Our customers wash 96-well immunoassay plates on slow strip washers, or by hand. We want to offer a benchtop microplate washer that stands beside their own bottles and vacuum pump.

1. Volume is 500 a year for five years. Factory cost is at most 1,800 euros each, tooling included.
2. It takes standard plates of 127.76 x 85.48 mm, 14.35 mm high, with foot flanges from 2.41 mm high. Wells are at 9 mm pitch, 6.4 mm wide or more and about 10.7 mm deep; depth varies by 0.5 mm between makes. Well A1 lies 14.38 and 11.24 mm from the edges.
3. It empties and refills a whole plate within 20 s, at 50 to 400 microlitres a well. At most 10 microlitres stay behind. Variation between wells is 5% (CV) or less at 300 microlitres.
4. A hand or robot lays the plate straight down, at most 110 mm above the bench.
5. Four buffer hoses and one waste hose, all 8 mm bore, connect at the rear; pushing one on takes up to 60 N. Vacuum is -0.6 bar. Six bottle sensors, the vacuum pump's relay and a computer also plug in there.
6. It primes and rinses itself with nobody present.
7. Liquids are salt buffer with detergent. Surfaces are wiped with 70% ethanol. Whatever enters the wells comes off without tools for an ultrasonic bath at 50 C.
8. Bench space is 430 mm wide, 500 mm deep with hose fittings, and 320 mm high. One person carries it: 15 kg at most.
9. Supply is 230 V through a C14 inlet, to IEC 61010-1, in rooms at 15 to 35 C. Spilled liquid must not reach mains parts.
10. No moving part pushes a hand with more than 150 N. The user is screened from spray.
11. A hand leaning with 100 N on any part reached during cleaning does no damage.

**Design reasoning**

**Where the plate goes**

The 20 seconds decide the first question. A single row of eight tips must visit twelve columns. With a second each to sink, suck and rise, that is 36 s before any refilling. So I put a suction needle and a dispense needle over every well, 96 pairs, and treat the plate in one stroke.

The plate must be laid straight down, so nothing may hang over the loading place. Either the head travels or the plate does. A travelling head drags two hoses along and drips over the bench, so the plate travels. Running it front to back would add another carrier depth, 127 mm, to a machine already 446 mm deep over shield and barbs: 573 mm against 500. Sideways, a 173 mm carrier with 198 mm of travel sweeps 371 mm, inside the 430. Loading is at the left, washing at the right.

This also solves the unattended priming. With the carrier at the left, the place under the head is free for a tub let into the deck. The head sinks into it, fills it and sucks it empty. A pan bonded under the deck catches what runs over and closes the hole.

The carrier's slide runs on a bought size 12 miniature guide under the hood. The 45 mm block plus 198 mm of travel needs 243 mm of the 250 mm rail. The carrier's front glides on a stainless strip on two acetal pads. A stepper and GT2 belt move it 40 mm a turn.

The nest is 128.5 x 86.2 mm, so a plate has 0.74 mm of play lengthwise. That matters because I want to suck at the middle of each well and 2 mm to either side. In a 6.4 mm well a 1.5 mm needle then has 3.2 - 2 - 0.75 = 0.45 mm to the wall, less than the play. A sprung lever therefore pushes the plate against the right and rear walls as the carrier leaves, with about 7 N. Its toe reaches to 0.5 mm above the nest floor, so it also meets a 2.41 mm flange.

**Finding the bottom of a well**

Well depths differ, so a fixed height would leave liquid or jam the needles. A nut driving the arm rigidly would put the motor's full force on the plate before anything noticed. Instead the arm and head hang by their own weight on two bars on the spindle nut's flange. The bars lie in slots of a bracket. When the needles touch, the head stays and the bars can sink another 4.2 mm, and a light barrier sees it. The controller then lifts by a working gap of about 0.25 mm.

The spindle is Tr8 x 2. Its thread angle has a tangent of 2/(7 pi) = 0.09, below normal thread friction, so the head stays up without power. I choose a short 0.1 Nm motor on purpose. At about 37% thread efficiency it stalls at 2 pi x 0.1 x 0.37 / 0.002 = 116 N. With about 12 N of head and arm on top, a hand gets 128 N, under the 150 N allowed. But a greased thread, at friction 0.1 and 46%, gives 157 N, so the motor's current has to be reduced. The transport motor gives 0.35 Nm / 6.4 mm = 55 N.

**Ninety-six pairs in one block**

The head is a milled acetal block, 140 x 100 x 26 mm. In stainless steel it would weigh about 2.6 kg; in acetal it is under 0.5 kg, all of which rests on the needles at touchdown. Two levels of 4.5 mm galleries run front to rear, drilled from both ends: suction above, dispense below and shifted half a pitch. The long needles' holes pass between the lower galleries with 1.5 mm of wall on each side.

Needles are cut from 316 tube and pressed into holes 0.05 mm smaller, so no glue meets the sample or the warm bath. Suction needles have a 0.9 mm bore and stand out 19 mm, dispense needles 0.5 mm and 6 mm. At the bottom of a 10.7 mm well the short ones stay about 2.3 mm above the plate.

Even filling needs most of the pressure to be lost in the needles. At the pump's 1.8 l/min each passes 0.31 ml/s at 1.6 m/s and takes about 5 kPa. The header in the tubing bar is 5 x 6 mm and carries up to 22 ml/s, so its velocity pressure is about 0.3 kPa, some 6% of that. This is the part of the 5% variation I trust least.

A stainless front plate and the PPS tubing bar close the galleries. Four silicone seals of 2 mm cord lie in grooves 1.5 mm deep, so hard faces stop the squeeze at 25%. Two star screws draw plate, head and bar together, and one knob clamps the head to the arm. With the shield lifted off, undo those three and the head slides out forwards.

**Keeping 230 V dry**

A power supply on the deck would stand beside pump and valves. I put it in the base, under closed deck, behind its own folded wall. The deck is open only over the 24 V motors, where the floor has drain slots. The supply is 50 mm high with the deck's blind nuts above it, which sets the deck at 76 mm and the nest floor at 97.5 mm.

Base and floor are laser-cut 2 mm aluminium, the base folded, about 2.2 kg. Steel would add over 4 kg and take most of the mass reserve. A cast base would need a tool that 500 a year does not repay.

The cover does earn one, spread over 2,500 pieces. A single PC-ABS moulding gives the hood, lift tower, screen recess and the large openings. A screen standing upright above the lift post, which ends at 236 mm, would reach 352 mm, so it lies on the tower's sloping top. Rear slots open downwards, so the cover lowers over fittings already in place. A clear polycarbonate shield hangs on two studs in front.

Carrier, arm and lift post are milled aluminium. The tub and knobs are moulded, the knobs over steel. The buffer manifold is milled PVC. Guides, motors, valves, gear pump, power supply, touchscreen, shield switch and fittings are bought.

**Building it**

Nuts, studs, pan, shield switch, inlet, angles, tub and mains wall go into the base. Separately, the 4 mm chassis plate receives transport, lift, pump, valves and board, so the mechanism can be reached from all sides. It drops in as one unit. Supply, floor, carrier and cover follow, then the head, levelled by three screws, and the shield.

**Against the brief**

1. Cost: not costed; quotes, labour and tools have to be added up before release. Folded sheet, bought guides and milled parts without tools serve it.
2. Plates: met. The nest leaves 0.74 x 0.72 mm of play, the needles' pitch is 9 mm, and 4.2 mm of float covers the 0.5 mm in depth.
3. Cycle: to be tested. Pump delivery of 400 microlitres a well takes 1.3 s. A 6.4 mm well holds only 344, so the buyer has to be asked about 400. Residue: 0.25 mm over a 6.6 mm well is 8.6 microlitres, which leaves 0.04 mm for needle heights and levelling: their tolerances have to be worked out; to be tested. Variation: to be tested.
4. Loading height: met, 97.5 mm of 110, open above.
5. Connections: all provided. 60 N on the top barb puts about 8 MPa on the manifold's foot threads; to be tested.
6. Priming: provided by the tub; to be tested.
7. Tool-free removal: met, two star screws and one knob. Resistance to liquids, wiping and bath: to be tested.
8. Size: met, 391 x 446 x 288 mm of 430 x 500 x 320; the shield stands 3 mm beyond the base at the right. Mass: about 10 kg by adding up the pieces; to be weighed.
9. C14 inlet: met. Mains parts are under closed deck; spill and heating in a 35 C room are to be tested. IEC 61010-1: missed, as fingers reach the moving needles through the carrier's way in; the rest of it is to be tested.
10. Push: 128 N by calculation, weight included, but missed at 157 N with a greased thread until the current is reduced; to be tested. Spray: the shield closes front, top and right, but the carrier's way in stays open, so the flap below must stop spray too; to be tested.
11. 100 N on the head's front: the arm sees 10 MPa. The rest of the load path, the carrier, the shield, cover, screen, tub and needles are to be worked out and tested.

A few needles sharing 128 N pierce skin, so the small motor alone doesn't protect a hand. A magnet glued inside the shield's foot therefore holds a switch closed, 5.4 mm away behind the front wall. The switch feeds the coil of a relay on the board, through which both motors and the pump get their current. The model doesn't have this relay yet. The switch opens by 25 mm of lift, while the foot, which hangs 40 mm below the deck, still covers the front edge. At the right the shield ends at deck level and fingers fit under it by then, so the switch has to open sooner. If the glue lets go, the current is cut as well.

Fingers still reach the needles through the carrier's way in. It is 49 mm high with the carrier at the left and 24 mm over the carrier at the right, and the first needles are some 36 mm inside. Before release, a flap has to be worked out that closes both gaps to fingers and yet lets carrier and plate pass; the model doesn't have it.

Some weak spots stay open. Front plate and bar bow between the star screws, leaving an estimated 17% squeeze in the middle; a stiffer plate has to be worked out. All three knobs hold plain round steel by moulded grip alone, which needs a knurl and a pull test.

design.py (build123d, millimetres) builds the pieces and their assembly, and ends with product, the parts list, where each made piece names the folder of its shop programs. Its other words: bodies: what moves as one, the first standing still; joins: how the copies of a body hold; joints: a tree, each at 0 in the pose drawn; stops: copies that meet at the end of a range; couples: gears, screws, belts and cables; followers: pushed along until they touch; springs: their two ends; cables: drawn only; order: each copy with the way it comes from, and how far; show: about six seconds of the product at work; in_place: wound, tied or threaded where it sits; yearly: how many are made in a year; spec: the ratings, loads, sizes and flows of such a product; aside: pushed off its place meanwhile; tolerances: datums, sizes and fits that matter, by piece. Part 1 of 3:

FILE: design.py
"""Benchtop washer for 96-well microplates: a carrier runs the plate under a head of 96 needle pairs, which sinks into the wells."""
import math
from functools import cache
from typing import NamedTuple

from build123d import *

UP, DOWN, LEFT, RIGHT, FRONT, BACK = (0, 0, 1), (0, 0, -1), (-1, 0, 0), (1, 0, 0), (0, -1, 0), (0, 1, 0)
CUT, BOTH = Mode.SUBTRACT, (-1, 1)
COARSE = {2: 0.4, 2.5: 0.45, 3: 0.5, 4: 0.7, 5: 0.8}
CLINCH_HOLE, COUNTERSINK, CUTTER_R, DOWEL_PRESS = {3: 4.2, 4: 5.4}, {3: 6.9, 4: 9.2}, 3.2, 0.03


class Holes(NamedTuple):
    """Like holes: their mouths, the way in, and whether they are drilled, flat-bottomed, reamed or tapped."""
    places: list
    way: tuple
    d: float
    depth: float
    kind: str = "drill"
    fine: float = 0
    sink: float = 0

    @property
    def pitch(self):
        return self.fine or COARSE[self.d]

    @property
    def pilot(self):
        """Diameter and depth of the drill that goes first."""
        if self.kind == "tap":
            return self.d - self.pitch, self.depth + 2 * self.pitch
        return (round(self.d - 0.2, 1), self.depth + 0.6) if self.kind == "ream" else (self.d, self.depth)


def level(places, z):
    return [(p[0], p[1], z) for p in places]


def upright(places, y):
    return [(p[0], y, p[-1]) for p in places]


def square(pitch, x=0, y=0):
    return [(x + i * pitch / 2, y + j * pitch / 2) for i in BOTH for j in BOTH]


def at(frame, *point):
    return tuple(round(v, 4) for v in (frame * Pos(*point)).position)


def slope(degrees):
    return math.tan(math.radians(degrees))


# Base: the origin lies on the bench, under the middle of the front wall
WIDTH, DEPTH, SKIRT, DECK = 388, 416, 7, 76
SHEET, BEND_R, LIP, SEAM = 2, 2, 22, 0.3
TOWER_X = 102
STUD_PLACES = [(TOWER_X + s * 61.5, 0, 50) for s in BOTH]
SUPPLY_SCREWS = [(x, DEPTH, z) for x in (-47, 110) for z in (18, 55)]
INLET = Pos(-140, DEPTH, 40)
INLET_SCREWS = [(0, 0, s * 20) for s in BOTH]
WALL_STUDS, FLOOR_STUD, CHASSIS_STUD = [(-92, DEPTH, z) for z in (46, 24)], (-110, 375), (-60, 250)  # earth studs; the coat is masked 12 across round each
FLOOR_SCREWS = [(s * 180, y) for s in BOTH for y in (60, DEPTH / 2, DEPTH - 60)]
FEET = [(s * 166, y) for s in BOTH for y in (30, DEPTH - 30)]
STRIP, STRIP_Y, SPLASH_Y = 0.5, (4, 14), (124, 137)
BAY = ((-183, 130), (178, 268))  # for the motors; behind it the deck is a closed roof over the mains parts
MAINS_X, MAINS_Y, MAINS_LIP, MAINS_GROMMET = (-171, 140), 306, 18, (-80, 48)  # the wall round the mains parts
DECK_STUDS = [(x, MAINS_Y - 11) for x in (-140, -15, 110)]

# Cover: side views are (y, z), front views (x, z)
WALL, EDGE_R, COVE_R, FRONT_Y, REAR_Y, HOOD_REAR_Y = 3.5, 4.5, 5, 150, 414.5, 413.5
FRONT_DRAFT, REAR_DRAFT, SCREEN_TILT = 3, 1, 14
RIDGE, TOWER_REAR_Z, UNDER = (317, 288.4), 233, DECK - 10
HOOD_ARCS = [(150.5, UNDER), (157, 125), (168, 172), (275, 186), (383, 175), (403, 141), (HOOD_REAR_Y - 26 * slope(REAR_DRAFT), DECK + 26)]
HOOD_SIDE = [(-192.7, UNDER), (-189.3, 125), (-180, 190)]
TOWER_SIDES = {140: [(90.7, UNDER), (86, 170), (71, 292)], 425: [(90.7, UNDER), (89.1, 170), (85.5, 292)]}
SCREEN = Pos(TOWER_X, *RIDGE) * Rot(X=SCREEN_TILT) * Pos(0, -72.5, 0)
BEZEL, BEZEL_T, VIEW, DISPLAY = (146, 116), 1.5, (119, 93), (127, 100, 8.5)
BEZEL_STUDS, STRAP = [(i * 68.5, j * 35) for i in BOTH for j in BOTH], (145, 12)  # they clamp the display from behind
GROOVE_Y, GROOVE_R, GROOVE_DEPTH, GROOVE_END = -81, 9, 1.8, -52
CARRIER_GAP, ARM_WINDOW, ARM_NOTCH = (-186, 100), (80, 175), (64, 196)
VALVE_X, VALVE_Z, WASTE_X, WASTE_Z, VALVE_Y = 164, [100 + 36 * i for i in range(4)], 33, 94, 405
SOCKET_Z = 89
SOCKETS, PUMP_SOCKET, USB_SOCKET = [(3 - 12 * i, SOCKET_Z) for i in range(6)], (-100, SOCKET_Z), (-122, SOCKET_Z)
TOWER_SCREW, HOOD_SCREW, TAB_SCREW = (110, 84), (-160, 84), (165, 143.5)
ANGLE, ANGLE_T, STOP_T = 20, 4, 3
ANGLE_GAP = WALL + 0.4

# Mist shield
SHIELD_WALL, SHIELD_Z, SHIELD_DRAFT = 3, 36, 1
SHIELD_ARCS = [(170, 242), (80, 233), (-5, 210), (-11, 120), (-7.5, 25)]
SHIELD_SIDE = [(90, 25), (89, 140), (71.5, 250)]
CREST_TOP, CREST_SIDE = [(170, 241), (80, 235.5), (0, 217.5)], [(0, 10), (43, 80), (66, 165)]
SHIELD_GAP_Z, POCKET_R, NECK_D, NECK_L = 125, 15.5, 8, 3.6
LEAN_Z, LEAN, RIM_RECESS = 240, FRONT_DRAFT + 0.5, (124, 2.5)  # it rocks on the studs and leans on the tower by its top corners alone
SHIELD_SWITCH = Pos(TOWER_X, SHEET + 3, 50)  # behind the base's front wall; it cuts motors and pump while the shield is off
SHIELD_MAGNET = Plane((TOWER_X, -6.38, 50), x_dir=RIGHT, z_dir=(0, 1, 0.0622)).location  # flat on the shield's inner face

# Carrier: the origin lies on its top face, over the middle of the nest
CARRIER = Pos(-93, 61, 101)
NEST, NEST_DEPTH, LEAD_IN = (128.5, 86.2), 3.5, 1  # SBS nest
PLATE, PLATE_H, PLATE_R, WELL_DEPTH = (127.76, 85.48), 14.35, 3.18, 10.7  # SBS plate
DATUM = [(n - p) / 2 for n, p in zip(NEST, PLATE)]  # the lever holds the plate against the right and rear walls
PITCH = 9
COLUMNS, ROWS = [(i - 5.5) * PITCH for i in range(12)], [(j - 3.5) * PITCH for j in range(8)]
CARRIER_X, CARRIER_Y, CARRIER_H, FOOT_Z, LUG = (-90, 83), (-60, 67), 14, -23, 12
ROD_X, ROD_Z, ROD_D, ROD_L, LINK_X, LINK_Z, LINK_Y = -80, -14, 8, 150, -68, -7, (73, 90)
LINK_T = 0.5  # the link flexes up and down, so that rod and pads alone carry the carrier
PIVOT, LEVER_T, LEVER_GAP, TAIL_Z = (-72, -38.5), 4.6, 0.2, -9
NOSE = [(12.5, -12.5), (6, -2)]
TOE, TOE_R, TOE_Z = (8.5, -6), 3.6, 0.5 - NEST_DEPTH - LEVER_GAP  # the nose reaches down to the 2.41 flange of an SBS plate
LEVER_OUTLINE = [*NOSE, (1.5, 5.5), (-7, 5), (-15, 28), (-23, 28), (-23, 24), (-17, 0), (-11, -6.5), (-5, -9.5), (8, -16.5)]
LEVER_POST, CARRIER_POST, SPRING_Z, LEVER_END = (-14.5, 3), (-87.5, -57), -6.5, 25
NOTCH_Y = (at(Pos(*PIVOT) * Rot(Z=LEVER_END), *LEVER_POST)[1] - 1, 3)  # with no plate in the nest, the lever's post stops on the notch's front wall
PADS = [(-70, -53), (69, -53)]
LEVER = CARRIER * Pos(*PIVOT, LEVER_GAP)
LEVER_STOP = Pos(LEVER.position.X - 23 - STOP_T, 43, DECK)
STOP_SCREWS = [(12, s * 5) for s in BOTH]

# Chassis and transport: the slide's origin lies on top of its guide block
CHASSIS_T, CHASSIS_X, CHASSIS_Y, CHASSIS_STEP = 4, 185, (139, 389), (61, 164)
BED = DECK + CHASSIS_T
CHASSIS_SCREWS = [(-120, 171.5), (-10, 171.5), (160, 171.5), (-120, 382), (-10, 382), (100, 382)]
GUIDE_H, BLOCK_L, BLOCK_W, BLOCK_HOLES, RAIL_PITCH = 13, 45, 27, square(20), 25  # size 12 miniature guide
SLIDE = Pos(-160, 182, BED + GUIDE_H)
TRAVEL = (0, 198)
X_RAIL, X_RAIL_L = Pos(-60, SLIDE.position.Y, BED), 250
PULLEY_D, PULLEY_PITCH_D, BELT_T, BELT_W, BELT_Y, BELT_Z = 12.2, 40 / math.pi, 1.4, 6, 212, 92  # GT2, 20 teeth
IDLER_X, DRIVE_X = -177, 58
GRIP_X, GRIP_Y = (-6, 10), (14.5, BELT_Y - PULLEY_D / 2 - BELT_T - SLIDE.position.Y)
GRIP_MID, GRIP_TOP = sum(GRIP_X) / 2, 9
GRIP_SCREWS = [(GRIP_MID, BELT_Z - SLIDE.position.Z + s * 6) for s in BOTH]
FLAG_SCREWS, FLAG_Y = [(GRIP_MID + s * 5, 18.5) for s in BOTH], 56
END_PINS = [(SLIDE.position.X + GRIP_X[i] + TRAVEL[i] + s * 2, 198.5) for i, s in enumerate(BOTH)]
MOTOR_HOLES, X_MOTOR_L, Z_MOTOR_L = 31, 40, 25  # NEMA 17; the short lift motor stalls at about 115 N
BARRIER_HOLES = [(s * 9.5, 0) for s in BOTH]
HOME_X = Pos(SLIDE.position.X + GRIP_MID, SLIDE.position.Y + FLAG_Y - 0.5, BED) * Rot(Z=90)
BOARD, BOARD_SIZE = Pos(-98, 316, DECK + 14), (156, 112)
BOARD_SCREWS = [(i * 73, j * 51) for i in BOTH for j in BOTH]
PUMP, PUMP_FEET, FOOT_T = Pos(120, 290, BED), [(i * 22, j * 28) for i in BOTH for j in BOTH], 3
GROMMET, GROMMET_D = (-5, 252), 20
SPLASH_WALL_X, SPLASH_WALL_Y, SPLASH_WALL_H = (-14, 6), (266, 376), 70  # between the wet side and the board
SPLASH_WALL_FEET = [(SPLASH_WALL_X[0] + 7, y - s * 15) for y, s in zip(SPLASH_WALL_Y, BOTH)]
CLIP_T, CLIP_W, CLIP_TAB = 1, 9, 5
WALL_CLIP, WALL_CLIP_D, WALL_CLIP_TURN = (SPLASH_WALL_X[1], 278, 124), 16, -125  # the vacuum hose lies loosely in it, clear of disc and belt
MANIFOLD, MANIFOLD_SIZE = Pos(VALVE_X, VALVE_Y - 28, BED), (26, 24, 140.5)
MANIFOLD_SCREWS, VALVE_SCREWS = [(0, s * 6 - 12) for s in BOTH], [(s * 9, s * 9) for s in BOTH]
SUCTION_VALVE, SUCTION_FEET = Pos(WASTE_X, VALVE_Y, WASTE_Z), [(s * 20, -43) for s in BOTH]

# Wash head: the origin lies in the middle of its underside
HEAD = Pos(TOWER_X, 69, 124)
HEAD_W, HEAD_D, HEAD_H, FRONT_T, BAR_W, BAR_D = 140, 100, 26, 4, 144, 16
FIELD_Y = CARRIER.position.Y + DATUM[1] - HEAD.position.Y
# Needles: outside, bore, length, standing out. They are pressed to height in a jig; the short ones stay above the plate and drain their galleries
SUCTION, DISPENSE = (1.5, 0.9, 27, 19), (1.1, 0.5, 10.5, 6)
PAIR, NEEDLE_PRESS, NEEDLE_HOLES = -3.5, 0.05, (16.9, 5.4)
LEVELS, GALLERY_D = [(0, 19), (-PITCH / 2, 7)], 4.5  # suction and dispense galleries: sideways shift, height
SEAL_R, SEAL_CORD, SEAL_GROOVE = 4.2, 2, (2.6, 1.5)  # soft cord, 40 Shore A
NIB_D, NIB_L, NIB_PITCH = 0.9, SEAL_GROOVE[0] + 0.3, 18  # nibs wedge the seals in their grooves
TIES, TIE_HOLE = [(s * 62, HEAD_H / 2) for s in BOTH], 6  # the head has room round the tie rods to be levelled
PORTS = [(x * PITCH, z + s) for x, (_, z), s in zip((-3, 2.5), LEVELS, BOTH)]  # each faces the land between two galleries
KEY, KEY_L, KEY_OUT, KEY_PRESS = (62, 5), 20, 12, 0.01  # a pin in the tubing bar stops a reversed head short of knob and tie rods
HOLDER_Y, HOLDER_R, HOLDER_T, TONGUE_D, PIN_Y = 14, 31, 6, 8, -3
HOLDER_SCREWS = [(i * 3 * PITCH, HOLDER_Y + j * 6) for i in BOTH for j in BOTH]
ARM_Z, ARM_T, ARM_W, NOSE_R, ARM_BACK_T = HEAD_H + HOLDER_T, 12, 58, 26, 10
BAR_SCREWS = [(s * 10, HEAD_D / 2 + 11) for s in BOTH]
LEVEL_SCREWS, LEVEL_L = [(-18, 4), (18, 4), (0, 40)], 16  # they bear on the holder and set the needle tips parallel to the nest
SHUTTER_W, SHUTTER_Z, SHUTTER_T = 88, (HEAD_H, 80), 1
KNOB = HEAD * Pos(0, HOLDER_Y, ARM_Z + ARM_T)
STAR_R, STAR_H, STAR_HOLD, STAR_RIM, TIE_L, TIE_THREAD = 13, 14, 11, 7, 130, 8.5
KNOB_R, KNOB_RIM, COLLAR, KNOB_THREAD = 24, 17, 4, 12
CENTRED, CROSS = TOWER_X - CARRIER.position.X - DATUM[0], 2  # carrier travel to suck at the middle of the wells, and from there to either edge
TUB, TUB_RIM, TUB_IN, TUB_WALL, TUB_Z = Pos(TOWER_X + PAIR / 2, CARRIER.position.Y, DECK), (130, 92), (114, 76), 2.5, (-8.5, 9)
PAN, PAN_RIM, PAN_DEPTH, PAN_T = (123, 85), (142, 104), 10.5, 1.5  # it shuts the deck under the tub

# Lift: the origin lies on the post's front face, level with the middle of the guide block
LIFT = Pos(TOWER_X, 192, 184)
STROKE, FLOAT = (-37, 20), 4.2
POST_W, POST_D, POST_TOP, POST_FOOT = 30, 16, 52, BED - LIFT.position.Z
POST_SCREWS, POST_PINS = [(s * 8, POST_D / 2) for s in BOTH], [(s * 13, POST_D + 2) for s in BOTH]  # the post is screwed down against the two pins
Z_RAIL, Z_RAIL_L = Pos(0, 0, -11.5) * Plane.XZ.location * Rot(Z=90), 125
LIFT_PINS = [(9.5, STROKE[i] + s * (BLOCK_L / 2 + 2.5)) for i, s in enumerate(BOTH)]
SPINDLE_Y, SPINDLE_D, LEAD = 40, 8, 2  # Tr8 x 2
FLANGE, WINGS, FLAG_Z, DISC_Z = (28, 24, -8, 16), (52, 5), 11, -84
NUT_SCREWS, NUT_COLLAR = square(16 / math.sqrt(2)), 3.5  # flanged nut Tr8, four holes on a circle of 16
BRACKET_W, BRACKET_H, BRACKET_T, BRACKET_END = 60, 32, 3, 55
BRACKET_CLIP = (BRACKET_W / 2, 8, 0)  # from here the dispense hose arches over to the pump
ARM_END = LIFT.position.Y - GUIDE_H - BRACKET_T - HEAD.position.Y
SPINDLE = LIFT * Pos(0, SPINDLE_Y, 0)
HOME_Z = Pos(0, POST_D, FLAG_Z + STROKE[1]) * Rot(X=-90)
DISC_BARRIER = Pos(0, POST_D, DISC_Z) * Rot(X=-90) * Rot(Z=90)
TOUCH = Pos(BRACKET_T - BRACKET_W / 2, SPINDLE_Y, FLAG_Z) * Rot(Y=90) * Rot(Z=90)


def seats(places, way, frame=Pos()):
    """Locations whose -z points the way that a drill or a screw goes in."""
    return [frame * Plane(p, x_dir=BACK if way[0] else RIGHT, z_dir=-Vector(way)).location for p in places]


def drill(*groups):
    for g in groups:
        with Locations(*seats(g.places, g.way)):
            for d, depth in {(g.d, g.depth), g.pilot}:
                Cylinder(d / 2, depth, align=(Align.CENTER, Align.CENTER, Align.MAX), mode=CUT)
            if g.sink:
                Cone(g.d / 2, g.sink / 2, (g.sink - g.d) / 2, align=(Align.CENTER, Align.CENTER, Align.MAX), mode=CUT)


def block(x, y, z, r=0, mode=Mode.ADD):
    """A box between two x, two y and two z, with its upright corners rounded to r."""
    with BuildSketch(Plane.XY.offset(z[0])) as plan, Locations((sum(x) / 2, sum(y) / 2)):
        RectangleRounded(x[1] - x[0], y[1] - y[0], r) if r else Rectangle(x[1] - x[0], y[1] - y[0])
    extrude(plan.sketch, z[1] - z[0], mode=mode)


def span(size, middle=0):
    return middle - size / 2, middle + size / 2


def turned(*profile, mode=Mode.ADD):
    """Revolves a (radius, z) outline about z."""
    with BuildSketch(Plane.XZ) as half:
        with BuildLine():
            Polyline(*profile, close=True)
        make_face()
    revolve(half.sketch, Axis.Z, mode=mode)


def folded(plane, outside, t):
    """The section of a bent sheet, from the corners of its outer face, run anticlockwise."""
    ways = [(Vector(b) - Vector(a)).normalized() for a, b in zip(outside, outside[1:])]
    normals = [Vector(-w.Y, w.X) * t for w in ways]
    shifts = [normals[0], *(a + b for a, b in zip(normals, normals[1:])), normals[-1]]
    inside = [Vector(p) + s for p, s in zip(outside, shifts)]
    with BuildSketch(plane) as section:
        Polygon(*outside, *inside[::-1], align=None)
        for corners, r in ((outside, 2 * t), (inside, t)):
            fillet([section.vertices().sort_by_distance(Vector(p))[0] for p in corners[1:-1]], r)
    return section.sketch


def arch(plane, x, width, top, r, foot=UNDER - 5):
    """An opening with round shoulders that widens by a degree a side towards its open foot."""
    flare = (top - foot) * slope(1)
    with BuildSketch(plane) as outline:
        Polygon((x - width / 2 - flare, foot), (x + width / 2 + flare, foot), (x + width / 2, top), (x - width / 2, top), align=None)
        fillet(outline.vertices().group_by(Axis.Y)[-1], r)
    return outline.sketch


def tongue(z, x, y):
    """A tab that stands out to the rear, with the cutter's radius at its roots."""
    with BuildSketch(Plane.XY.offset(z)) as outline:
        Polygon((x[0] - CUTTER_R, y[0]), (x[1] + CUTTER_R, y[0]), (x[1] + CUTTER_R, y[1]), (x[0] - CUTTER_R, y[1]), align=None)
        with Locations(*[(edge + s * CUTTER_R, y[0] + 20) for edge, s in zip(x, BOTH)]):
            SlotOverall(40, 2 * CUTTER_R, rotation=90, mode=CUT)
    return outline.sketch


def across(y):
    """The plane at that y, with x to the right and z up; it faces the front."""
    return Plane.XZ.offset(-y)


def barrel(side, y, inset):
    """A front view between two mirrored arcs, about the tower's middle."""
    right, left = ([(TOWER_X + s * (x - inset), z) for x, z in side] for s in (1, -1))
    with BuildSketch(across(y)) as view:
        with BuildLine():
            ThreePointArc(*right)
            ThreePointArc(*left)
            Line(right[0], left[0])
            Line(right[2], left[2])
        make_face()
    return view.sketch


# ---------------------------------------------------------------- base

def angle_screws(screw, ends, rear_y):
    return [(screw[0] + x, rear_y - ANGLE_GAP - 12) for x in ends]


HOOD_ANGLE_SCREWS, TOWER_ANGLE_SCREWS = angle_screws(HOOD_SCREW, (10, 85), HOOD_REAR_Y), angle_screws(TOWER_SCREW, (-9, 9), REAR_Y)
DECK_NUTS = [*CHASSIS_SCREWS, *HOOD_ANGLE_SCREWS, *TOWER_ANGLE_SCREWS, TAB_SCREW]
STOP_NUTS = [at(LEVER_STOP, *p) for p in STOP_SCREWS]
INLET_NUTS = [at(INLET, *p) for p in INLET_SCREWS]


def make_base():
    side, corner = WIDTH / 2, SHEET + BEND_R
    with BuildPart() as base:
        sides = [(LIP - side, SKIRT), (-side, SKIRT), (-side, DECK), (side, DECK), (side, SKIRT), (side - LIP, SKIRT)]
        extrude(folded(across(corner), sides[::-1], SHEET), DEPTH - 2 * corner, dir=BACK)
        extrude(folded(Plane.YZ, [(DEPTH, SKIRT), (DEPTH, DECK), (0, DECK), (0, SKIRT)], SHEET), side - corner, both=True)
        for y in (SHEET / 2, DEPTH - SHEET / 2):  # the walls lap at the corners
            block(span(WIDTH), span(SHEET, y), (SKIRT, DECK - corner))
        for s in BOTH:
            block(span(SHEET, s * (side - SHEET / 2)), (SHEET + SEAM, DEPTH - SHEET - SEAM), (SKIRT + corner, DECK - corner))
        through = (DECK - SHEET, DECK)
        block(span(TUB_IN[0] + 2 * TUB_WALL + 0.4, TUB.position.X), span(TUB_IN[1] + 2 * TUB_WALL + 0.4, TUB.position.Y), through, 6, CUT)
        block(*BAY, through, 6, CUT)
        block(span(48, INLET.position.X), (DEPTH - SHEET, DEPTH), span(28, INLET.position.Z), mode=CUT)  # IEC inlet module
        drill(Holes(level(DECK_NUTS, DECK), DOWN, CLINCH_HOLE[4], SHEET), Holes(STOP_NUTS, DOWN, CLINCH_HOLE[3], SHEET),
              Holes(level(FLOOR_SCREWS, SKIRT), UP, CLINCH_HOLE[4], SHEET), Holes(STUD_PLACES, BACK, 5.5, SHEET),
              Holes(SUPPLY_SCREWS, FRONT, 4.5, SHEET), Holes(INLET_NUTS, FRONT, CLINCH_HOLE[3], SHEET), Holes(WALL_STUDS, FRONT, 4, SHEET),
              Holes(level(DECK_STUDS, DECK), DOWN, 4, SHEET))
    return base.part


def make_floor():
    with BuildPart() as floor:
        with BuildSketch():
            with Locations((0, DEPTH / 2)):
                RectangleRounded(WIDTH - 8, DEPTH - 1, 4)
            with Locations(*FLOOR_SCREWS):
                Circle(2.5, mode=CUT)
            with Locations(FLOOR_STUD):
                Circle(2, mode=CUT)
            with Locations((30, 360), (30, 230)), GridLocations(12, 0, 14, 1):  # vents under the supply, drains under the bay
                SlotOverall(50, 3, rotation=90, mode=CUT)
        extrude(amount=SHEET)
    return floor.part


def make_mains_wall():
    (left, right), rear, top, corner = MAINS_X, DEPTH - SHEET - SEAM, DECK - SHEET, SHEET + BEND_R
    front, shoulder = MAINS_Y - SHEET, top - corner
    with BuildPart() as wall:
        extrude(folded(Plane.XY.offset(shoulder), [(left, rear), (left, front), (right, front), (right, rear)], SHEET), shoulder - SKIRT - SEAM, dir=DOWN)
        extrude(folded(Plane.YZ.offset(left + 7), [(MAINS_Y, shoulder - 5), (MAINS_Y, top), (MAINS_Y - MAINS_LIP, top)], SHEET), right - left - 14, dir=RIGHT)
        drill(Holes(level(DECK_STUDS, top), DOWN, 4.5, SHEET), Holes(upright([MAINS_GROMMET], front), BACK, GROMMET_D, SHEET))
    return wall.part


def make_strip(y, t):
    with BuildPart() as strip:
        block(span(2 * CHASSIS_X), span(y[1] - y[0]), (0, t), 1)
    return strip.part


HOOD_ANGLE, TOWER_ANGLE = (Pos(0, y - ANGLE_GAP, DECK) for y in (HOOD_REAR_Y, REAR_Y))
HOOD_ANGLE_X, TOWER_ANGLE_X, LEVER_STOP_Y = (HOOD_SCREW[0] - 10, SOCKETS[0][0] + 9), span(32, TOWER_SCREW[0]), span(20)
HOOD_ANGLE_HOLES = [Holes([(x, -12, ANGLE_T) for x, _ in HOOD_ANGLE_SCREWS], DOWN, 4.5, ANGLE_T),
                    Holes([(HOOD_SCREW[0], 0, HOOD_SCREW[1] - DECK)], FRONT, 4, ANGLE_T + 1.5, "tap"),
                    Holes([(x, 0, z - DECK) for x, z in SOCKETS], FRONT, 6, ANGLE_T + 1.5, "tap", 0.75),
                    *(Holes([(x, 0, z - DECK)], FRONT, d, ANGLE_T + 2, "tap", 1) for (x, z), d in ((PUMP_SOCKET, 8), (USB_SOCKET, 10)))]
TOWER_ANGLE_HOLES = [Holes([(x, -12, ANGLE_T) for x, _ in TOWER_ANGLE_SCREWS], DOWN, 4.5, ANGLE_T),
                     Holes([(TOWER_SCREW[0], 0, TOWER_SCREW[1] - DECK)], FRONT, 4, ANGLE_T + 1.5, "tap")]
LEVER_STOP_HOLES = [Holes([(y, -x, STOP_T) for x, y in STOP_SCREWS], DOWN, 3.4, STOP_T)]


def angle_section(t):
    return [(0, 0), (0, ANGLE), (-t, ANGLE), (-t, t), (-ANGLE, t), (-ANGLE, 0)]


def make_angle(x, holes, t=ANGLE_T):
    with BuildPart() as angle:
        with BuildSketch(Plane.YZ.offset(x[0])):
            Polygon(*angle_section(t), align=None)
        extrude(amount=x[1] - x[0], dir=RIGHT)
        drill(*holes)
    return angle.part


RELIEF = 1.6


def threaded_end(d, length):
    """The outline of a thread below z = 0, from the axis: chamfer, major diameter, relief."""
    root = d / 2 - 0.75 * COARSE[d]
    return [(0, -length), (root, -length), (d / 2, d / 2 - root - length), (d / 2, -RELIEF), (root, -RELIEF), (root, 0)]


STUD_R, STUD_TOP, STUD_THREAD = 9.5, 8, 9
STUD_OUTLINE = [*threaded_end(5, STUD_THREAD), (NECK_D / 2, 0), (NECK_D / 2, NECK_L), (STUD_R, NECK_L), (STUD_R, STUD_TOP - 0.8), (STUD_R - 0.8, STUD_TOP), (0, STUD_TOP)]
STUD_DIMPLE = Holes([(0, 0, STUD_TOP)], DOWN, 3, 1.5)


def make_stud():
    with BuildPart() as stud:
        turned(*STUD_OUTLINE)
        drill(STUD_DIMPLE)
    return stud.part


@cache
def tub_shape():
    """The tub's outside with its basin, and the room under its rim."""
    (low, top), w = TUB_Z, TUB_WALL
    with BuildPart() as outside:
        with BuildSketch(Plane.XY.offset(top)):
            RectangleRounded(*TUB_RIM, 6)
        extrude(amount=-top, taper=-1)
        fillet(outside.edges().group_by(Axis.Z)[-1], 1.5)
        with BuildSketch(Plane.XY.offset(top)):
            RectangleRounded(TUB_IN[0] + 2 * w, TUB_IN[1] + 2 * w, 4 + w)
        extrude(amount=low - w - top, taper=1)
        with BuildSketch(Plane.XY.offset(top)):
            RectangleRounded(*TUB_IN, 4)
        extrude(amount=low - top, taper=1, mode=CUT)
        fillet(outside.edges(Select.LAST).filter_by_position(Axis.Z, low - 0.1, low + 0.1), 1.5)
    with BuildPart() as hollow:
        with BuildSketch():
            RectangleRounded(TUB_RIM[0] - 2 * w + 0.3, TUB_RIM[1] - 2 * w + 0.3, 3.5)
        extrude(amount=top - w, taper=1)
        with BuildSketch(Plane.XY.offset(top)):
            RectangleRounded(TUB_IN[0] + 2 * w, TUB_IN[1] + 2 * w, 4 + w)
        extrude(amount=low - w - top, taper=1, mode=CUT)
    return outside.part, hollow.part


def make_tub():
    with BuildPart() as tub:
        add(tub_shape()[0])
        add(tub_shape()[1], mode=CUT)
    return tub.part


def pan_body(skin, rim, t):
    """The pan's room, or with a skin its outside, under a plate that is t thick."""
    with BuildPart() as body:
        with BuildSketch(Plane.XY.offset(-skin)):
            RectangleRounded(PAN[0] + 2 * skin, PAN[1] + 2 * skin, 8 + skin)
        extrude(amount=-PAN_DEPTH, taper=4)
        fillet(body.edges().group_by(Axis.Z)[0], 3 + skin)
        block(span(rim[0]), span(rim[1]), (-skin, t - skin))
        fillet(body.faces().filter_by(Axis.Z).sort_by(Axis.Z)[1].inner_wires()[0].edges(), 3 - skin)
    return body.part


def make_pan():
    with BuildPart() as pan:
        add(pan_body(PAN_T, PAN_RIM, PAN_T))
        add(pan_body(0, PAN_RIM, PAN_T), mode=CUT)
    return pan.part


# ---------------------------------------------------------------- cover and shield

def tower_front(z):
    return FRONT_Y + (z - DECK) * slope(FRONT_DRAFT), z


def tower_rear(z, proud=0):
    return REAR_Y + proud - (z - DECK) * slope(REAR_DRAFT), z


def round_sides(body, r):
    """Rounds the edges along which a body's top, front and rear meet its curved sides."""
    low = body.part.bounding_box().min.Z
    sides = [f for f in body.faces() if abs(f.normal_at().X) > 0.9 and f.geom_type != GeomType.PLANE]
    fillet([e for f in sides for e in f.edges() if e.bounding_box().max.Z > low + 1], r)


def hood_body(inset):
    with BuildPart() as hood:
        with BuildSketch(Plane.YZ) as side:
            with BuildLine():
                for i in (0, 2, 4):
                    ThreePointArc(*HOOD_ARCS[i:i + 3])
                Polyline(HOOD_ARCS[-1], (HOOD_REAR_Y + (DECK - UNDER) * slope(REAR_DRAFT), UNDER), HOOD_ARCS[0])
            make_face()
            fillet(side.vertices().group_by(Axis.Y)[1], 30)
            if inset:
                offset(amount=-inset)
            fillet(side.vertices().sort_by(Axis.Y)[-2:], EDGE_R + 1 - inset)
        extrude(amount=WIDTH / 2 + 10, both=True)
        with BuildSketch(Plane.XZ):
            with BuildLine():
                arc = ThreePointArc(*[(x + inset, z) for x, z in HOOD_SIDE])
                Polyline(arc @ 1, (TOWER_X / 2, HOOD_SIDE[2][1]), (TOWER_X / 2, UNDER), arc @ 0)
            make_face()
        extrude(amount=-DEPTH - 10, mode=Mode.INTERSECT)
        round_sides(hood, EDGE_R - inset)
    return hood.part


def tower_body(inset):
    brow = (RIDGE[1] - (RIDGE[0] - tower_front(0)[0]) * slope(SCREEN_TILT)) / (1 - slope(FRONT_DRAFT) * slope(SCREEN_TILT))
    with BuildPart() as tower:
        with BuildSketch(Plane.YZ) as side:
            Polygon(tower_front(UNDER), tower_rear(UNDER), tower_rear(TOWER_REAR_Z), RIDGE, tower_front(brow), align=None)
            fillet(side.vertices().sort_by(Axis.Y)[-3:], EDGE_R + 2)
            if inset:
                offset(amount=-inset)
        extrude(amount=WIDTH / 2 + 10)
        loft([barrel(arc, y, inset) for y, arc in TOWER_SIDES.items()], ruled=True, mode=Mode.INTERSECT)
        round_sides(tower, EDGE_R - inset)
    return tower.part


def rear_plane(proud):
    return Plane((0, tower_rear(0, proud)[0], 0), x_dir=RIGHT, z_dir=(0, -1, -slope(REAR_DRAFT)))


def cover_body(inset):
    """Hood, tower and the raised frames round the hose slots; with an inset, the room inside."""
    with BuildPart() as body:
        add(tower_body(inset))
        add(hood_body(inset))
        crown = body.faces().filter_by(lambda f: f.normal_at().Z > 0.9 and f.center().X < 0).sort_by(SortBy.AREA)[-1]
        fillet(crown.edges().sort_by(Axis.X)[-1], COVE_R + inset)
        for x, width, top, r in ((VALVE_X, 28, 221, 9), (WASTE_X, 22, 110, 6)):
            extrude(arch(rear_plane(3 - inset), x, width - inset, top - inset / 2, r - inset / 2), 5, taper=-35)
        split(bisect_by=Plane.XY.offset(DECK - bool(inset)))
    return body.part


def upright_prism(size, depth):
    """A rounded rectangle on the screen's slope, that far under it, drawn straight up."""
    with BuildSketch(Plane(SCREEN).offset(-depth)) as outline:
        RectangleRounded(*size, 2.5)
    return Solid.extrude(outline.sketch.face(), (0, 0, depth + 3))


def stylus_groove(r):
    with Locations(SCREEN * Pos(GROOVE_END, GROOVE_Y, GROOVE_R - GROOVE_DEPTH) * Rot(Y=90)):
        Cylinder(r, BEZEL[0], align=(Align.CENTER, Align.CENTER, Align.MIN), mode=CUT)
        Sphere(r, mode=CUT)


@cache
def cover_shape():
    """The cover's outside, the room within, and the openings through its wall."""
    with BuildPart() as outside:
        add(cover_body(0))
        add(upright_prism((BEZEL[0] + 0.6, BEZEL[1] + 1.2), BEZEL_T), mode=CUT)
        stylus_groove(GROOVE_R)
        with BuildSketch(Plane.XY.offset(DECK)), Locations((TAB_SCREW[0], TAB_SCREW[1] + 1.5)):  # screw tab
            RectangleRounded(24, 14, 2)
        extrude(amount=WALL - 0.5)
    with BuildPart() as room:
        add(cover_body(WALL))
        with BuildSketch(Plane(SCREEN).offset(1 - WALL)):  # the wall stays even under recess and groove
            RectangleRounded(BEZEL[0] + 7, BEZEL[1] + 7, 6)
        extrude(amount=-BEZEL_T - 1, taper=45, mode=CUT)
        stylus_groove(GROOVE_R + WALL)
    front, rear = across(FRONT_Y - 5), across(REAR_Y + 10)
    first, last = SOCKETS[0][0], SOCKETS[-1][0]
    openings = [extrude(arch(front, (CARRIER_GAP[0] + TOWER_X) / 2, TOWER_X - CARRIER_GAP[0], CARRIER_GAP[1], 1), -25),
                extrude(arch(front, TOWER_X, *ARM_WINDOW, 7), -25), extrude(arch(front, TOWER_X, *ARM_NOTCH, 3), -25),
                extrude(arch(rear, VALVE_X, 14, VALVE_Z[-1] + 9, 6.9), 20), extrude(arch(rear, WASTE_X, 15.5, WASTE_Z + 10, 7.5), 20),
                extrude(arch(rear, (first + last) / 2, first - last + 13, DECK + ANGLE, 4), 20),
                extrude(arch(rear, (PUMP_SOCKET[0] + USB_SOCKET[0]) / 2, PUMP_SOCKET[0] - USB_SOCKET[0] + 18, DECK + ANGLE, 4), 20),
                Pos(Y=-WALL * slope(SCREEN_TILT)) * upright_prism((DISPLAY[0] + 0.8, DISPLAY[1] + 1.6), WALL + 3)]
    return outside.part, room.part, openings


GLASS = SCREEN * Pos(0, 0, -BEZEL_T)
OUTWARD, INWARD = (at(Rot(X=SCREEN_TILT), 0, 0, s) for s in (1, -1))
COVER_HOLES = [Holes([(*TAB_SCREW, DECK + WALL - 0.5)], DOWN, 4.5, WALL),
               Holes([(TOWER_SCREW[0], REAR_Y, TOWER_SCREW[1]), (HOOD_SCREW[0], HOOD_REAR_Y, HOOD_SCREW[1])], FRONT, 4.5, WALL + 1),
               Holes([at(GLASS, *p) for p in BEZEL_STUDS], INWARD, 5, WALL + 0.2)]


def make_cover():
    outside, room, openings = cover_shape()
    with BuildPart() as cover:
        add(outside)
        add([room, *openings], mode=CUT)
        drill(*COVER_HOLES)
    return cover.part


def make_bezel():
    with BuildPart() as bezel:
        with BuildSketch():
            RectangleRounded(*BEZEL, 2.5)
            RectangleRounded(*VIEW, 1.5, mode=CUT)
        extrude(amount=BEZEL_T)
    return bezel.part


def make_strap():
    with BuildPart() as strap:
        with BuildSketch():
            RectangleRounded(*STRAP, 2)
            with Locations(*[(x, 0) for x, y in BEZEL_STUDS if y > 0]):
                Circle(1.7, mode=CUT)
        extrude(amount=SHEET)
    return strap.part


def shield_rear(x, z):
    """The plane of the shield's rear rim, with its origin at x and z; it faces the front."""
    return Plane((x, tower_front(LEAN_Z)[0] + (z - LEAN_Z) * slope(LEAN), z), x_dir=RIGHT, z_dir=(0, -1, slope(LEAN)))


def shield_body(inset):
    """The shield's dome with its pointed crest and stud pockets; with an inset, the room inside."""
    wider = [(x + 190 * slope(SHIELD_DRAFT), z) for x, z in SHIELD_SIDE]
    with BuildPart() as crest:
        with BuildSketch(Plane.XY.offset(200)):
            with BuildLine():
                flanks = [ThreePointArc(*[(TOWER_X + s * x, y) for x, y in CREST_SIDE]) for s in BOTH]
                Line(flanks[0] @ 1, flanks[1] @ 1)
            fillet(make_face().vertices().sort_by(Axis.Y)[0], 5)
            if inset:
                offset(amount=-inset)
        extrude(amount=50)
        with BuildSketch(Plane.YZ):
            with BuildLine():
                top = ThreePointArc(*[(y, z - inset) for y, z in CREST_TOP])
                Polyline(top @ 1, (0, 190), (CREST_TOP[0][0], 190), top @ 0)
            make_face()
        extrude(amount=WIDTH / 2, mode=Mode.INTERSECT)
    with BuildPart() as dome:
        with BuildSketch(Plane.YZ) as side:
            with BuildLine():
                ThreePointArc(*SHIELD_ARCS[:3])
                ThreePointArc(*SHIELD_ARCS[2:])
                Polyline(SHIELD_ARCS[-1], (SHIELD_ARCS[0][0], SHIELD_ARCS[-1][1]), SHIELD_ARCS[0])
            make_face()
            fillet(side.vertices().sort_by_distance((*SHIELD_ARCS[2], 0))[0], 45)
            if inset:
                offset(amount=-inset)
        extrude(amount=WIDTH / 2 + 10)
        loft([barrel(SHIELD_SIDE, -15, inset), barrel(wider, 175, inset)], ruled=True, mode=Mode.INTERSECT)
        fillet([e for f in dome.faces() if abs(f.normal_at().X) > 0.9 for e in f.edges()
                if e.bounding_box().max.Z > SHIELD_Z and e.bounding_box().min.Y < FRONT_Y], 4 - inset)
        add(crest.part)
        for x, _, z in STUD_PLACES:
            r = POCKET_R + inset
            extrude(arch(across(SEAM - NECK_L + inset), x, 2 * r - 1, z + r, r - 0.6, 20), 10, taper=-3, mode=CUT)
        split(bisect_by=shield_rear(0, 0).offset(-bool(inset)))
    return dome.part


@cache
def shield_shape():
    """The shield's outside, the room within, and what is left open: the foot, the carrier's way in, the stud slots and the recess in the rim."""
    openings = []
    for reach, y, z in ((WIDTH, -0.2, DECK + 0.5), (20, -4, SHIELD_GAP_Z)):
        with BuildSketch(Plane.YZ) as side:
            Polygon((-20, 0), (180, 0), (180, z + 180 * slope(1)), (y, z), (y, SHIELD_Z + (y + 12) * slope(2)), (-20, SHIELD_Z - 8 * slope(2)), align=None)
        openings.append(extrude(side.sketch, reach))
    openings += [extrude(arch(across(1), x, NECK_D + 0.4, z + NECK_D / 2, NECK_D / 2, 20), 6) for x, _, z in STUD_PLACES]
    openings.append(shield_rear(TOWER_X, LEAN_Z).location * Box(RIM_RECESS[0], 30, 2 * RIM_RECESS[1]))
    return shield_body(0), shield_body(SHIELD_WALL), openings


def make_shield():
    outside, room, openings = shield_shape()
    with BuildPart() as shield:
        add(outside)
        add([room, *openings], mode=CUT)
    return shield.part


# ---------------------------------------------------------------- chassis and transport

def rail_holes(length):
    count = round(length / RAIL_PITCH)
    return [((i - (count - 1) / 2) * RAIL_PITCH, 0) for i in range(count)]


def plan(frame, places):
    return [at(frame, *p)[:2] for p in places]


MOTORS = [(DRIVE_X, BELT_Y), at(SPINDLE, 0, 0)[:2]]
MOTOR_SCREWS = [p for m in MOTORS for p in square(MOTOR_HOLES, *m)]
X_RAIL_SCREWS, HOME_X_SCREWS, STANDOFFS = plan(X_RAIL, rail_holes(X_RAIL_L)), plan(HOME_X, BARRIER_HOLES), plan(BOARD, BOARD_SCREWS)
UNIT_STUDS = [*plan(PUMP, PUMP_FEET), *plan(SUCTION_VALVE, SUCTION_FEET), *SPLASH_WALL_FEET]
CHASSIS_HOLES = [Holes(level([*X_RAIL_SCREWS, *HOME_X_SCREWS], BED), DOWN, 3, CHASSIS_T + 1, "tap"),
                 Holes(level(plan(MANIFOLD, MANIFOLD_SCREWS), DECK), UP, 4.5, CHASSIS_T, sink=COUNTERSINK[4]),
                 Holes(level(CHASSIS_SCREWS, BED), DOWN, 4.5, CHASSIS_T, sink=COUNTERSINK[4]),
                 Holes(level([*END_PINS, *plan(LIFT, POST_PINS)], BED), DOWN, 4 - DOWEL_PRESS, CHASSIS_T + 1, "ream"),
                 Holes(level([CHASSIS_STUD, *UNIT_STUDS], BED), DOWN, 4, CHASSIS_T),
                 Holes(level(MOTOR_SCREWS, BED), DOWN, 3.4, CHASSIS_T), Holes(level(STANDOFFS, BED), DOWN, CLINCH_HOLE[3], CHASSIS_T)]


def make_chassis():
    (front, rear), (x, y) = CHASSIS_Y, CHASSIS_STEP
    with BuildPart() as chassis:
        with BuildSketch(Plane.XY.offset(DECK)) as outline:
            Polygon((-CHASSIS_X, front), (x, front), (x, y), (CHASSIS_X, y), (CHASSIS_X, rear), (-CHASSIS_X, rear), align=None)
            fillet(outline.vertices(), 3)
            for places, d in ((plan(LIFT, POST_SCREWS), 5.5), (MOTORS, 22.4), ([GROMMET], GROMMET_D)):
                with Locations(*places):
                    Circle(d / 2, mode=CUT)
            with Locations((IDLER_X + 0.5, BELT_Y)):  # the belt is tensioned along this slot
                SlotCenterToCenter(4, 4.4, mode=CUT)
        extrude(amount=CHASSIS_T)
        drill(*CHASSIS_HOLES)
    return chassis.part


def make_splash_wall():
    (left, right), (front, rear) = SPLASH_WALL_X, SPLASH_WALL_Y
    with BuildPart() as wall:
        extrude(folded(across(front), [(left, BED), (right, BED), (right, BED + SPLASH_WALL_H)], SHEET), rear - front, dir=BACK)
        drill(Holes(level(SPLASH_WALL_FEET, BED), UP, 4.5, SHEET), Holes([WALL_CLIP], LEFT, CLINCH_HOLE[3], SHEET))
    return wall.part


IDLER_W, AXLE_FLATS = 8.6, 8
IDLER_Z = BELT_Z - IDLER_W / 2 - BED
CLIP_Z, AXLE_R, AXLE_THREAD = IDLER_Z + IDLER_W + 0.2, 2.48, 10
AXLE_OUTLINE = [*threaded_end(4, AXLE_THREAD), (4.7, 0), (4.7, IDLER_Z - 0.5), (3.1, IDLER_Z - 0.5), (3.1, IDLER_Z), (AXLE_R, IDLER_Z), (AXLE_R, CLIP_Z),
                (2, CLIP_Z), (2, CLIP_Z + 0.75), (AXLE_R, CLIP_Z + 0.75), (AXLE_R, CLIP_Z + 2), (AXLE_R - 0.3, CLIP_Z + 2.3), (0, CLIP_Z + 2.3)]


def make_idler_axle():
    with BuildPart() as axle:
        turned(*AXLE_OUTLINE)
        hexagon(AXLE_FLATS, span(50), Mode.INTERSECT, turn=0)
    return axle.part


SLIDE_ROD, SLIDE_LINK = (SLIDE.inverse() * CARRIER * Pos(*p) for p in ((ROD_X, 0, ROD_Z), (LINK_X, LINK_Y[1], LINK_Z)))
SLIDE_NOSE, SLIDE_T = (-36, -BLOCK_W / 2), 5  # the nose lies against the guide block's datum side
SLIDE_HOLES = [Holes(level(BLOCK_HOLES, SLIDE_T), DOWN, 3.4, SLIDE_T), Holes([tuple(SLIDE_LINK.position)], DOWN, 3, 6, "tap"),
               Holes(level(FLAG_SCREWS, GRIP_TOP), DOWN, 3, 6, "tap"), Holes(upright(GRIP_SCREWS, GRIP_Y[1]), FRONT, 3, 5.5, "tap"),
               Holes(upright([tuple(SLIDE_ROD.position)], SLIDE_NOSE[0]), BACK, ROD_D, 23, "ream")]


def make_slide():
    x = (-20, 14)
    with BuildPart() as slide:
        block(x, (-20, GRIP_Y[0]), (0, SLIDE_T))
        block(x, SLIDE_NOSE, (SLIDE_ROD.position.Z - 5.5, SLIDE_LINK.position.Z))
        extrude(tongue(0, GRIP_X, GRIP_Y), SLIDE_T)
        block(GRIP_X, GRIP_Y, (-10.5, GRIP_TOP))
        drill(*SLIDE_HOLES)
    return slide.part


def make_belt_clamp():
    with BuildPart() as clamp:
        with BuildSketch():
            RectangleRounded(GRIP_X[1] - GRIP_X[0], 19, 2)
            with GridLocations(0, GRIP_SCREWS[1][1] - GRIP_SCREWS[0][1], 1, 2):
                Circle(1.7, mode=CUT)
        extrude(amount=SHEET)
    return clamp.part

def make_flag():
    with BuildPart() as flag:
        extrude(folded(Plane.YZ.offset(GRIP_X[0]), [(FLAG_Y, -8), (FLAG_Y, GRIP_TOP + 1), (GRIP_Y[0], GRIP_TOP + 1)], 1), GRIP_X[1] - GRIP_X[0], dir=RIGHT)
        drill(Holes(level(FLAG_SCREWS, GRIP_TOP + 1), DOWN, 3.4, 1))
    return flag.part


CARRIER_HOLES = [Holes([(*PIVOT, 0)], DOWN, 3, 6, "tap"), Holes([(*CARRIER_POST, 0)], DOWN, 2, 4, "tap"),
                 Holes([(LINK_X, LINK_Y[0], LINK_Z)], DOWN, 3, 8, "tap"), Holes(level(PADS, FOOT_Z), UP, 4, 5.5, "ream"),
                 Holes([(ROD_X, CARRIER_Y[0], ROD_Z)], BACK, 4.5, LUG), Holes([(ROD_X, CARRIER_Y[1], ROD_Z)], FRONT, ROD_D, LUG + 1, "ream")]
NEST_CORNERS = [(i * (NEST[0] / 2 - 1.5), j * (NEST[1] / 2 - 1.5)) for i in BOTH for j in BOTH]
FOOT_X, FOOT_FLARE = [(-84, -64), (63, 75)], (-FOOT_Z - CARRIER_H) * slope(30)


def make_carrier():
    (left, right), (front, rear), nest = CARRIER_X, CARRIER_Y, (-NEST_DEPTH, 0)
    with BuildPart() as carrier:
        block(CARRIER_X, CARRIER_Y, (-CARRIER_H, 0), 2.5)
        for (a, b), flare in zip(FOOT_X, (0, FOOT_FLARE)):
            with BuildSketch(across(front)):
                Polygon((a - flare, -CARRIER_H), (a, FOOT_Z), (b, FOOT_Z), (b + FOOT_FLARE, -CARRIER_H), align=None)
            extrude(amount=-LUG)
        block((left + 3, LINK_X + 5), (rear - LUG, rear), (ROD_Z - 6, -CARRIER_H))
        extrude(tongue(-CARRIER_H, span(10, LINK_X), (rear, LINK_Y[0] + 5)), CARRIER_H + LINK_Z)
        block((left - 5, ROD_X + 7.5), (front + LUG, rear - LUG), (-CARRIER_H, ROD_Z + 4.5), CUTTER_R, CUT)  # room for the rod
        block((left - 5, FOOT_X[0][0]), (front - 5, NOTCH_Y[0] + 5), (-CARRIER_H, -3), mode=CUT)  # room for the spring
        block((left - 5, ROD_X), NOTCH_Y, (-CARRIER_H, 0), CUTTER_R, CUT)  # notch for the lever's tail
        block(span(NEST[0]), span(NEST[1]), nest, 2, CUT)
        with BuildSketch(Plane.XY.offset(-LEAD_IN)):
            RectangleRounded(*NEST, 2)
        extrude(amount=LEAD_IN, taper=-45, mode=CUT)
        with BuildSketch(Plane.XY.offset(-NEST_DEPTH)):
            with Locations(*NEST_CORNERS):
                Circle(CUTTER_R)
            with Locations((-NEST[0] / 2, -NEST[1] / 2)):  # room for the lever's toe
                Circle(TOE_R + 2)
            with Locations((-5.5, 0)):  # finger and gripper reliefs
                RectangleRounded(71, 110, CUTTER_R)
            with Locations((0, 2)):
                RectangleRounded(149, 58, CUTTER_R)
            with Locations((72, 2)):
                Circle(6.5)
        extrude(amount=NEST_DEPTH, mode=CUT)
        block(span(108), span(70), (-CARRIER_H, 0), 6.5, CUT)  # window for a magnet plate
        block((62, 69.5), span(38), (-CARRIER_H, 0), CUTTER_R, CUT)
        drill(*CARRIER_HOLES)
    return carrier.part


ROD_PLAY, ROD_HOLES = 0.05, [Holes([(0, 0, 0)], UP, 4, 10, "tap")]


def make_rod():
    with BuildPart() as rod:
        Cylinder((ROD_D - ROD_PLAY) / 2, ROD_L, align=(Align.CENTER, Align.CENTER, Align.MIN))
        drill(*ROD_HOLES)
    return rod.part


def make_link():
    with BuildPart() as link:
        with BuildSketch():
            with Locations((0, sum(LINK_Y) / 2 + 1)):
                RectangleRounded(7.5, LINK_Y[1] - LINK_Y[0] + 11, 1.5)
            with Locations((0, LINK_Y[0])):
                Circle(1.7, mode=CUT)
            with Locations((0, LINK_Y[1] - 2.5)):  # sets the nest under the needle rows
                SlotCenterToCenter(8, 3.4, rotation=90, mode=CUT)
        extrude(amount=LINK_T)
    return link.part


PAD_H = CARRIER.position.Z + FOOT_Z - DECK - STRIP
PAD_OUTLINE = [(0, -PAD_H), (3.7, -PAD_H), (4, 0.3 - PAD_H), (4, 0), (2.04, 0), (2.04, 4.5), (1.7, 5), (0, 5)]


def make_pad():
    with BuildPart() as pad:
        turned(*PAD_OUTLINE)
    return pad.part


LEVER_HOLES = [Holes([(0, 0, LEVER_T)], DOWN, 4.1, LEVER_T), Holes([(*LEVER_POST, LEVER_T)], DOWN, 2, LEVER_T + 1, "tap")]


def make_lever():
    with BuildPart() as lever:
        with BuildSketch() as outline:
            Polygon(*LEVER_OUTLINE, align=None)
            fillet(outline.vertices(), 2.2)
        extrude(amount=LEVER_T)
        with BuildSketch():
            add(outline.sketch)
            split(bisect_by=Plane.XZ.offset(-15), keep=Keep.BOTTOM)
        extrude(amount=TAIL_Z)
        with BuildSketch():
            add(outline.sketch)
            with Locations(TOE):
                Circle(TOE_R, mode=Mode.INTERSECT)
        extrude(amount=TOE_Z)
        drill(*LEVER_HOLES)
    return lever.part


def lever_swing():
    """Degrees from the open lever to where its nose holds the plate, by its round corner, against the nest's two walls."""
    a, b = (Vector(p) for p in NOSE)
    normal = Vector((b - a).Y, -(b - a).X).normalized()
    corner = Vector(PLATE_R - PLATE[0] / 2, PLATE_R - PLATE[1] / 2) + Vector(*DATUM) - Vector(PIVOT)
    return round(math.degrees(math.atan2(-corner.cross(normal).Z, corner.dot(normal)) + math.acos((a.dot(normal) + PLATE_R) / corner.length)), 1)


SPRING_WIRE, SPRING_D, SPRING_COILS, SPRING_FREE = 0.5, 4, 16, 12  # lengths run from post to post; the hooks reach on round the posts
SPRING_POSTS = [Vector(at(CARRIER, *CARRIER_POST, SPRING_Z)), Vector(at(CARRIER * Pos(*PIVOT), *LEVER_POST, SPRING_Z))]
SPRING_WAY = (SPRING_POSTS[1] - SPRING_POSTS[0]).normalized()
SPRING_ENDS = [SPRING_POSTS[0] + SPRING_WAY, SPRING_POSTS[1] - SPRING_WAY]
SPRING_L = (SPRING_ENDS[1] - SPRING_ENDS[0]).length


def make_tube(outside, bore, length):
    with BuildPart() as tube:
        with BuildSketch():
            Circle(outside / 2)
            Circle(bore / 2, mode=CUT)
        extrude(amount=length)
    return tube.part


# ---------------------------------------------------------------- lift

Z_RAIL_SCREWS = [at(Z_RAIL, *p) for p in rail_holes(Z_RAIL_L)]
POST_HOLES = [Holes(Z_RAIL_SCREWS, BACK, 3, 7, "tap"), Holes(upright(LIFT_PINS, 0), BACK, 5 - DOWEL_PRESS, 12, "ream"),
              Holes([at(f, *p) for f in (HOME_Z, DISC_BARRIER) for p in BARRIER_HOLES], FRONT, 3, 5, "tap"),
              Holes(level(POST_SCREWS, POST_FOOT), UP, 5, 13, "tap")]


def make_post():
    with BuildPart() as post:
        block(span(POST_W), (0, POST_D), (POST_FOOT, POST_TOP))
        block((-POST_W / 2, -6), (-2, 0), (POST_FOOT, POST_TOP))  # datum shoulder for the size 12 rail
        drill(*POST_HOLES)
    return post.part


BAR_PINS = [Holes([(s * WINGS[0] / 2, 0, 0)], (-s, 0, 0), 3, 6, "tap") for s in BOTH]
FLAG_PINS = [Holes([(-FLANGE[0] / 2, 0, FLAG_Z)], RIGHT, 2, 4.5), Holes([(0, -FLANGE[1] / 2, FLAG_Z)], BACK, 2, 4.5)]
FLANGE_HOLES = [Holes([(0, 0, FLANGE[3])], DOWN, 10.4, FLANGE[3] - FLANGE[2]), Holes(level(NUT_SCREWS, FLANGE[2]), UP, 3, 6, "tap"), *BAR_PINS, *FLAG_PINS]


def make_flange():
    with BuildPart() as flange:
        block(span(WINGS[0]), span(FLANGE[1]), (FLANGE[2], WINGS[1]), 4)
        block(span(FLANGE[0]), span(FLANGE[1]), FLANGE[2:])
        drill(*FLANGE_HOLES)
    return flange.part


BRACKET_HOLES = [Holes([at(TOUCH * Pos(0, 0, -BRACKET_T), *p) for p in BARRIER_HOLES], RIGHT, 3, BRACKET_T + 1, "tap"), Holes([BRACKET_CLIP], LEFT, 3, BRACKET_T + 1, "tap")]


def make_bracket():
    side, web = BRACKET_W / 2, -GUIDE_H - BRACKET_T
    with BuildPart() as bracket:
        extrude(folded(Plane.XY.offset(-BRACKET_H / 2), [(-side, BRACKET_END), (-side, web), (side, web), (side, BRACKET_END)], BRACKET_T), BRACKET_H, dir=UP)
        with BuildSketch(Plane.YZ), Locations((SPINDLE_Y, -FLOAT / 2)):  # the head hangs on the bars by the slots' upper ends
            RectangleRounded(4.8, FLOAT + 4, 1)
        extrude(amount=side, both=True, mode=CUT)
        drill(Holes(upright(BLOCK_HOLES, web), BACK, 3.4, BRACKET_T), *BRACKET_HOLES)
    return bracket.part


DISC_R, DISC_T, HUB_R, HUB_TOP, HUB_SCREW_Z = 20, 1.5, 9, 10, 6
DISC_OUTLINE = [(0, -DISC_T / 2), (DISC_R, -DISC_T / 2), (DISC_R, DISC_T / 2), (HUB_R, DISC_T / 2), (HUB_R, HUB_TOP - 0.5), (HUB_R - 0.5, HUB_TOP), (0, HUB_TOP)]
DISC_BORE = Holes([(0, 0, HUB_TOP)], DOWN, SPINDLE_D + 0.05, HUB_TOP + DISC_T, "ream")
DISC_HOLES = [Holes(level([tuple(p.position) for p in PolarLocations(16.5, 12)], DISC_T / 2), DOWN, 4, DISC_T),
              Holes([(HUB_R, 0, HUB_SCREW_Z)], LEFT, 3, HUB_R - 3, "tap")]


def make_disc():
    with BuildPart() as disc:
        turned(*DISC_OUTLINE)
        drill(DISC_BORE, *DISC_HOLES)
    return disc.part


ARM_SCREWS = [(x, LIFT.position.Z - HEAD.position.Z + z) for x, z in BLOCK_HOLES]
ARM_FACE = ARM_END - ARM_BACK_T
SHUTTER_SCREWS = [(x, ARM_SCREWS[i][1]) for x, i in ((-25, 0), (-25, 1), (17, 0))]
ARM_HOLES = [Holes(level(BAR_SCREWS, HEAD_H), UP, 4, 10.5, "tap"), Holes(level(LEVEL_SCREWS, ARM_Z + ARM_T), DOWN, 4, ARM_T + 1.5, "tap"),
             Holes(upright(ARM_SCREWS, ARM_FACE), BACK, 3.4, ARM_BACK_T, sink=COUNTERSINK[3]), Holes(upright(SHUTTER_SCREWS, ARM_FACE), BACK, 2.5, 6, "tap")]
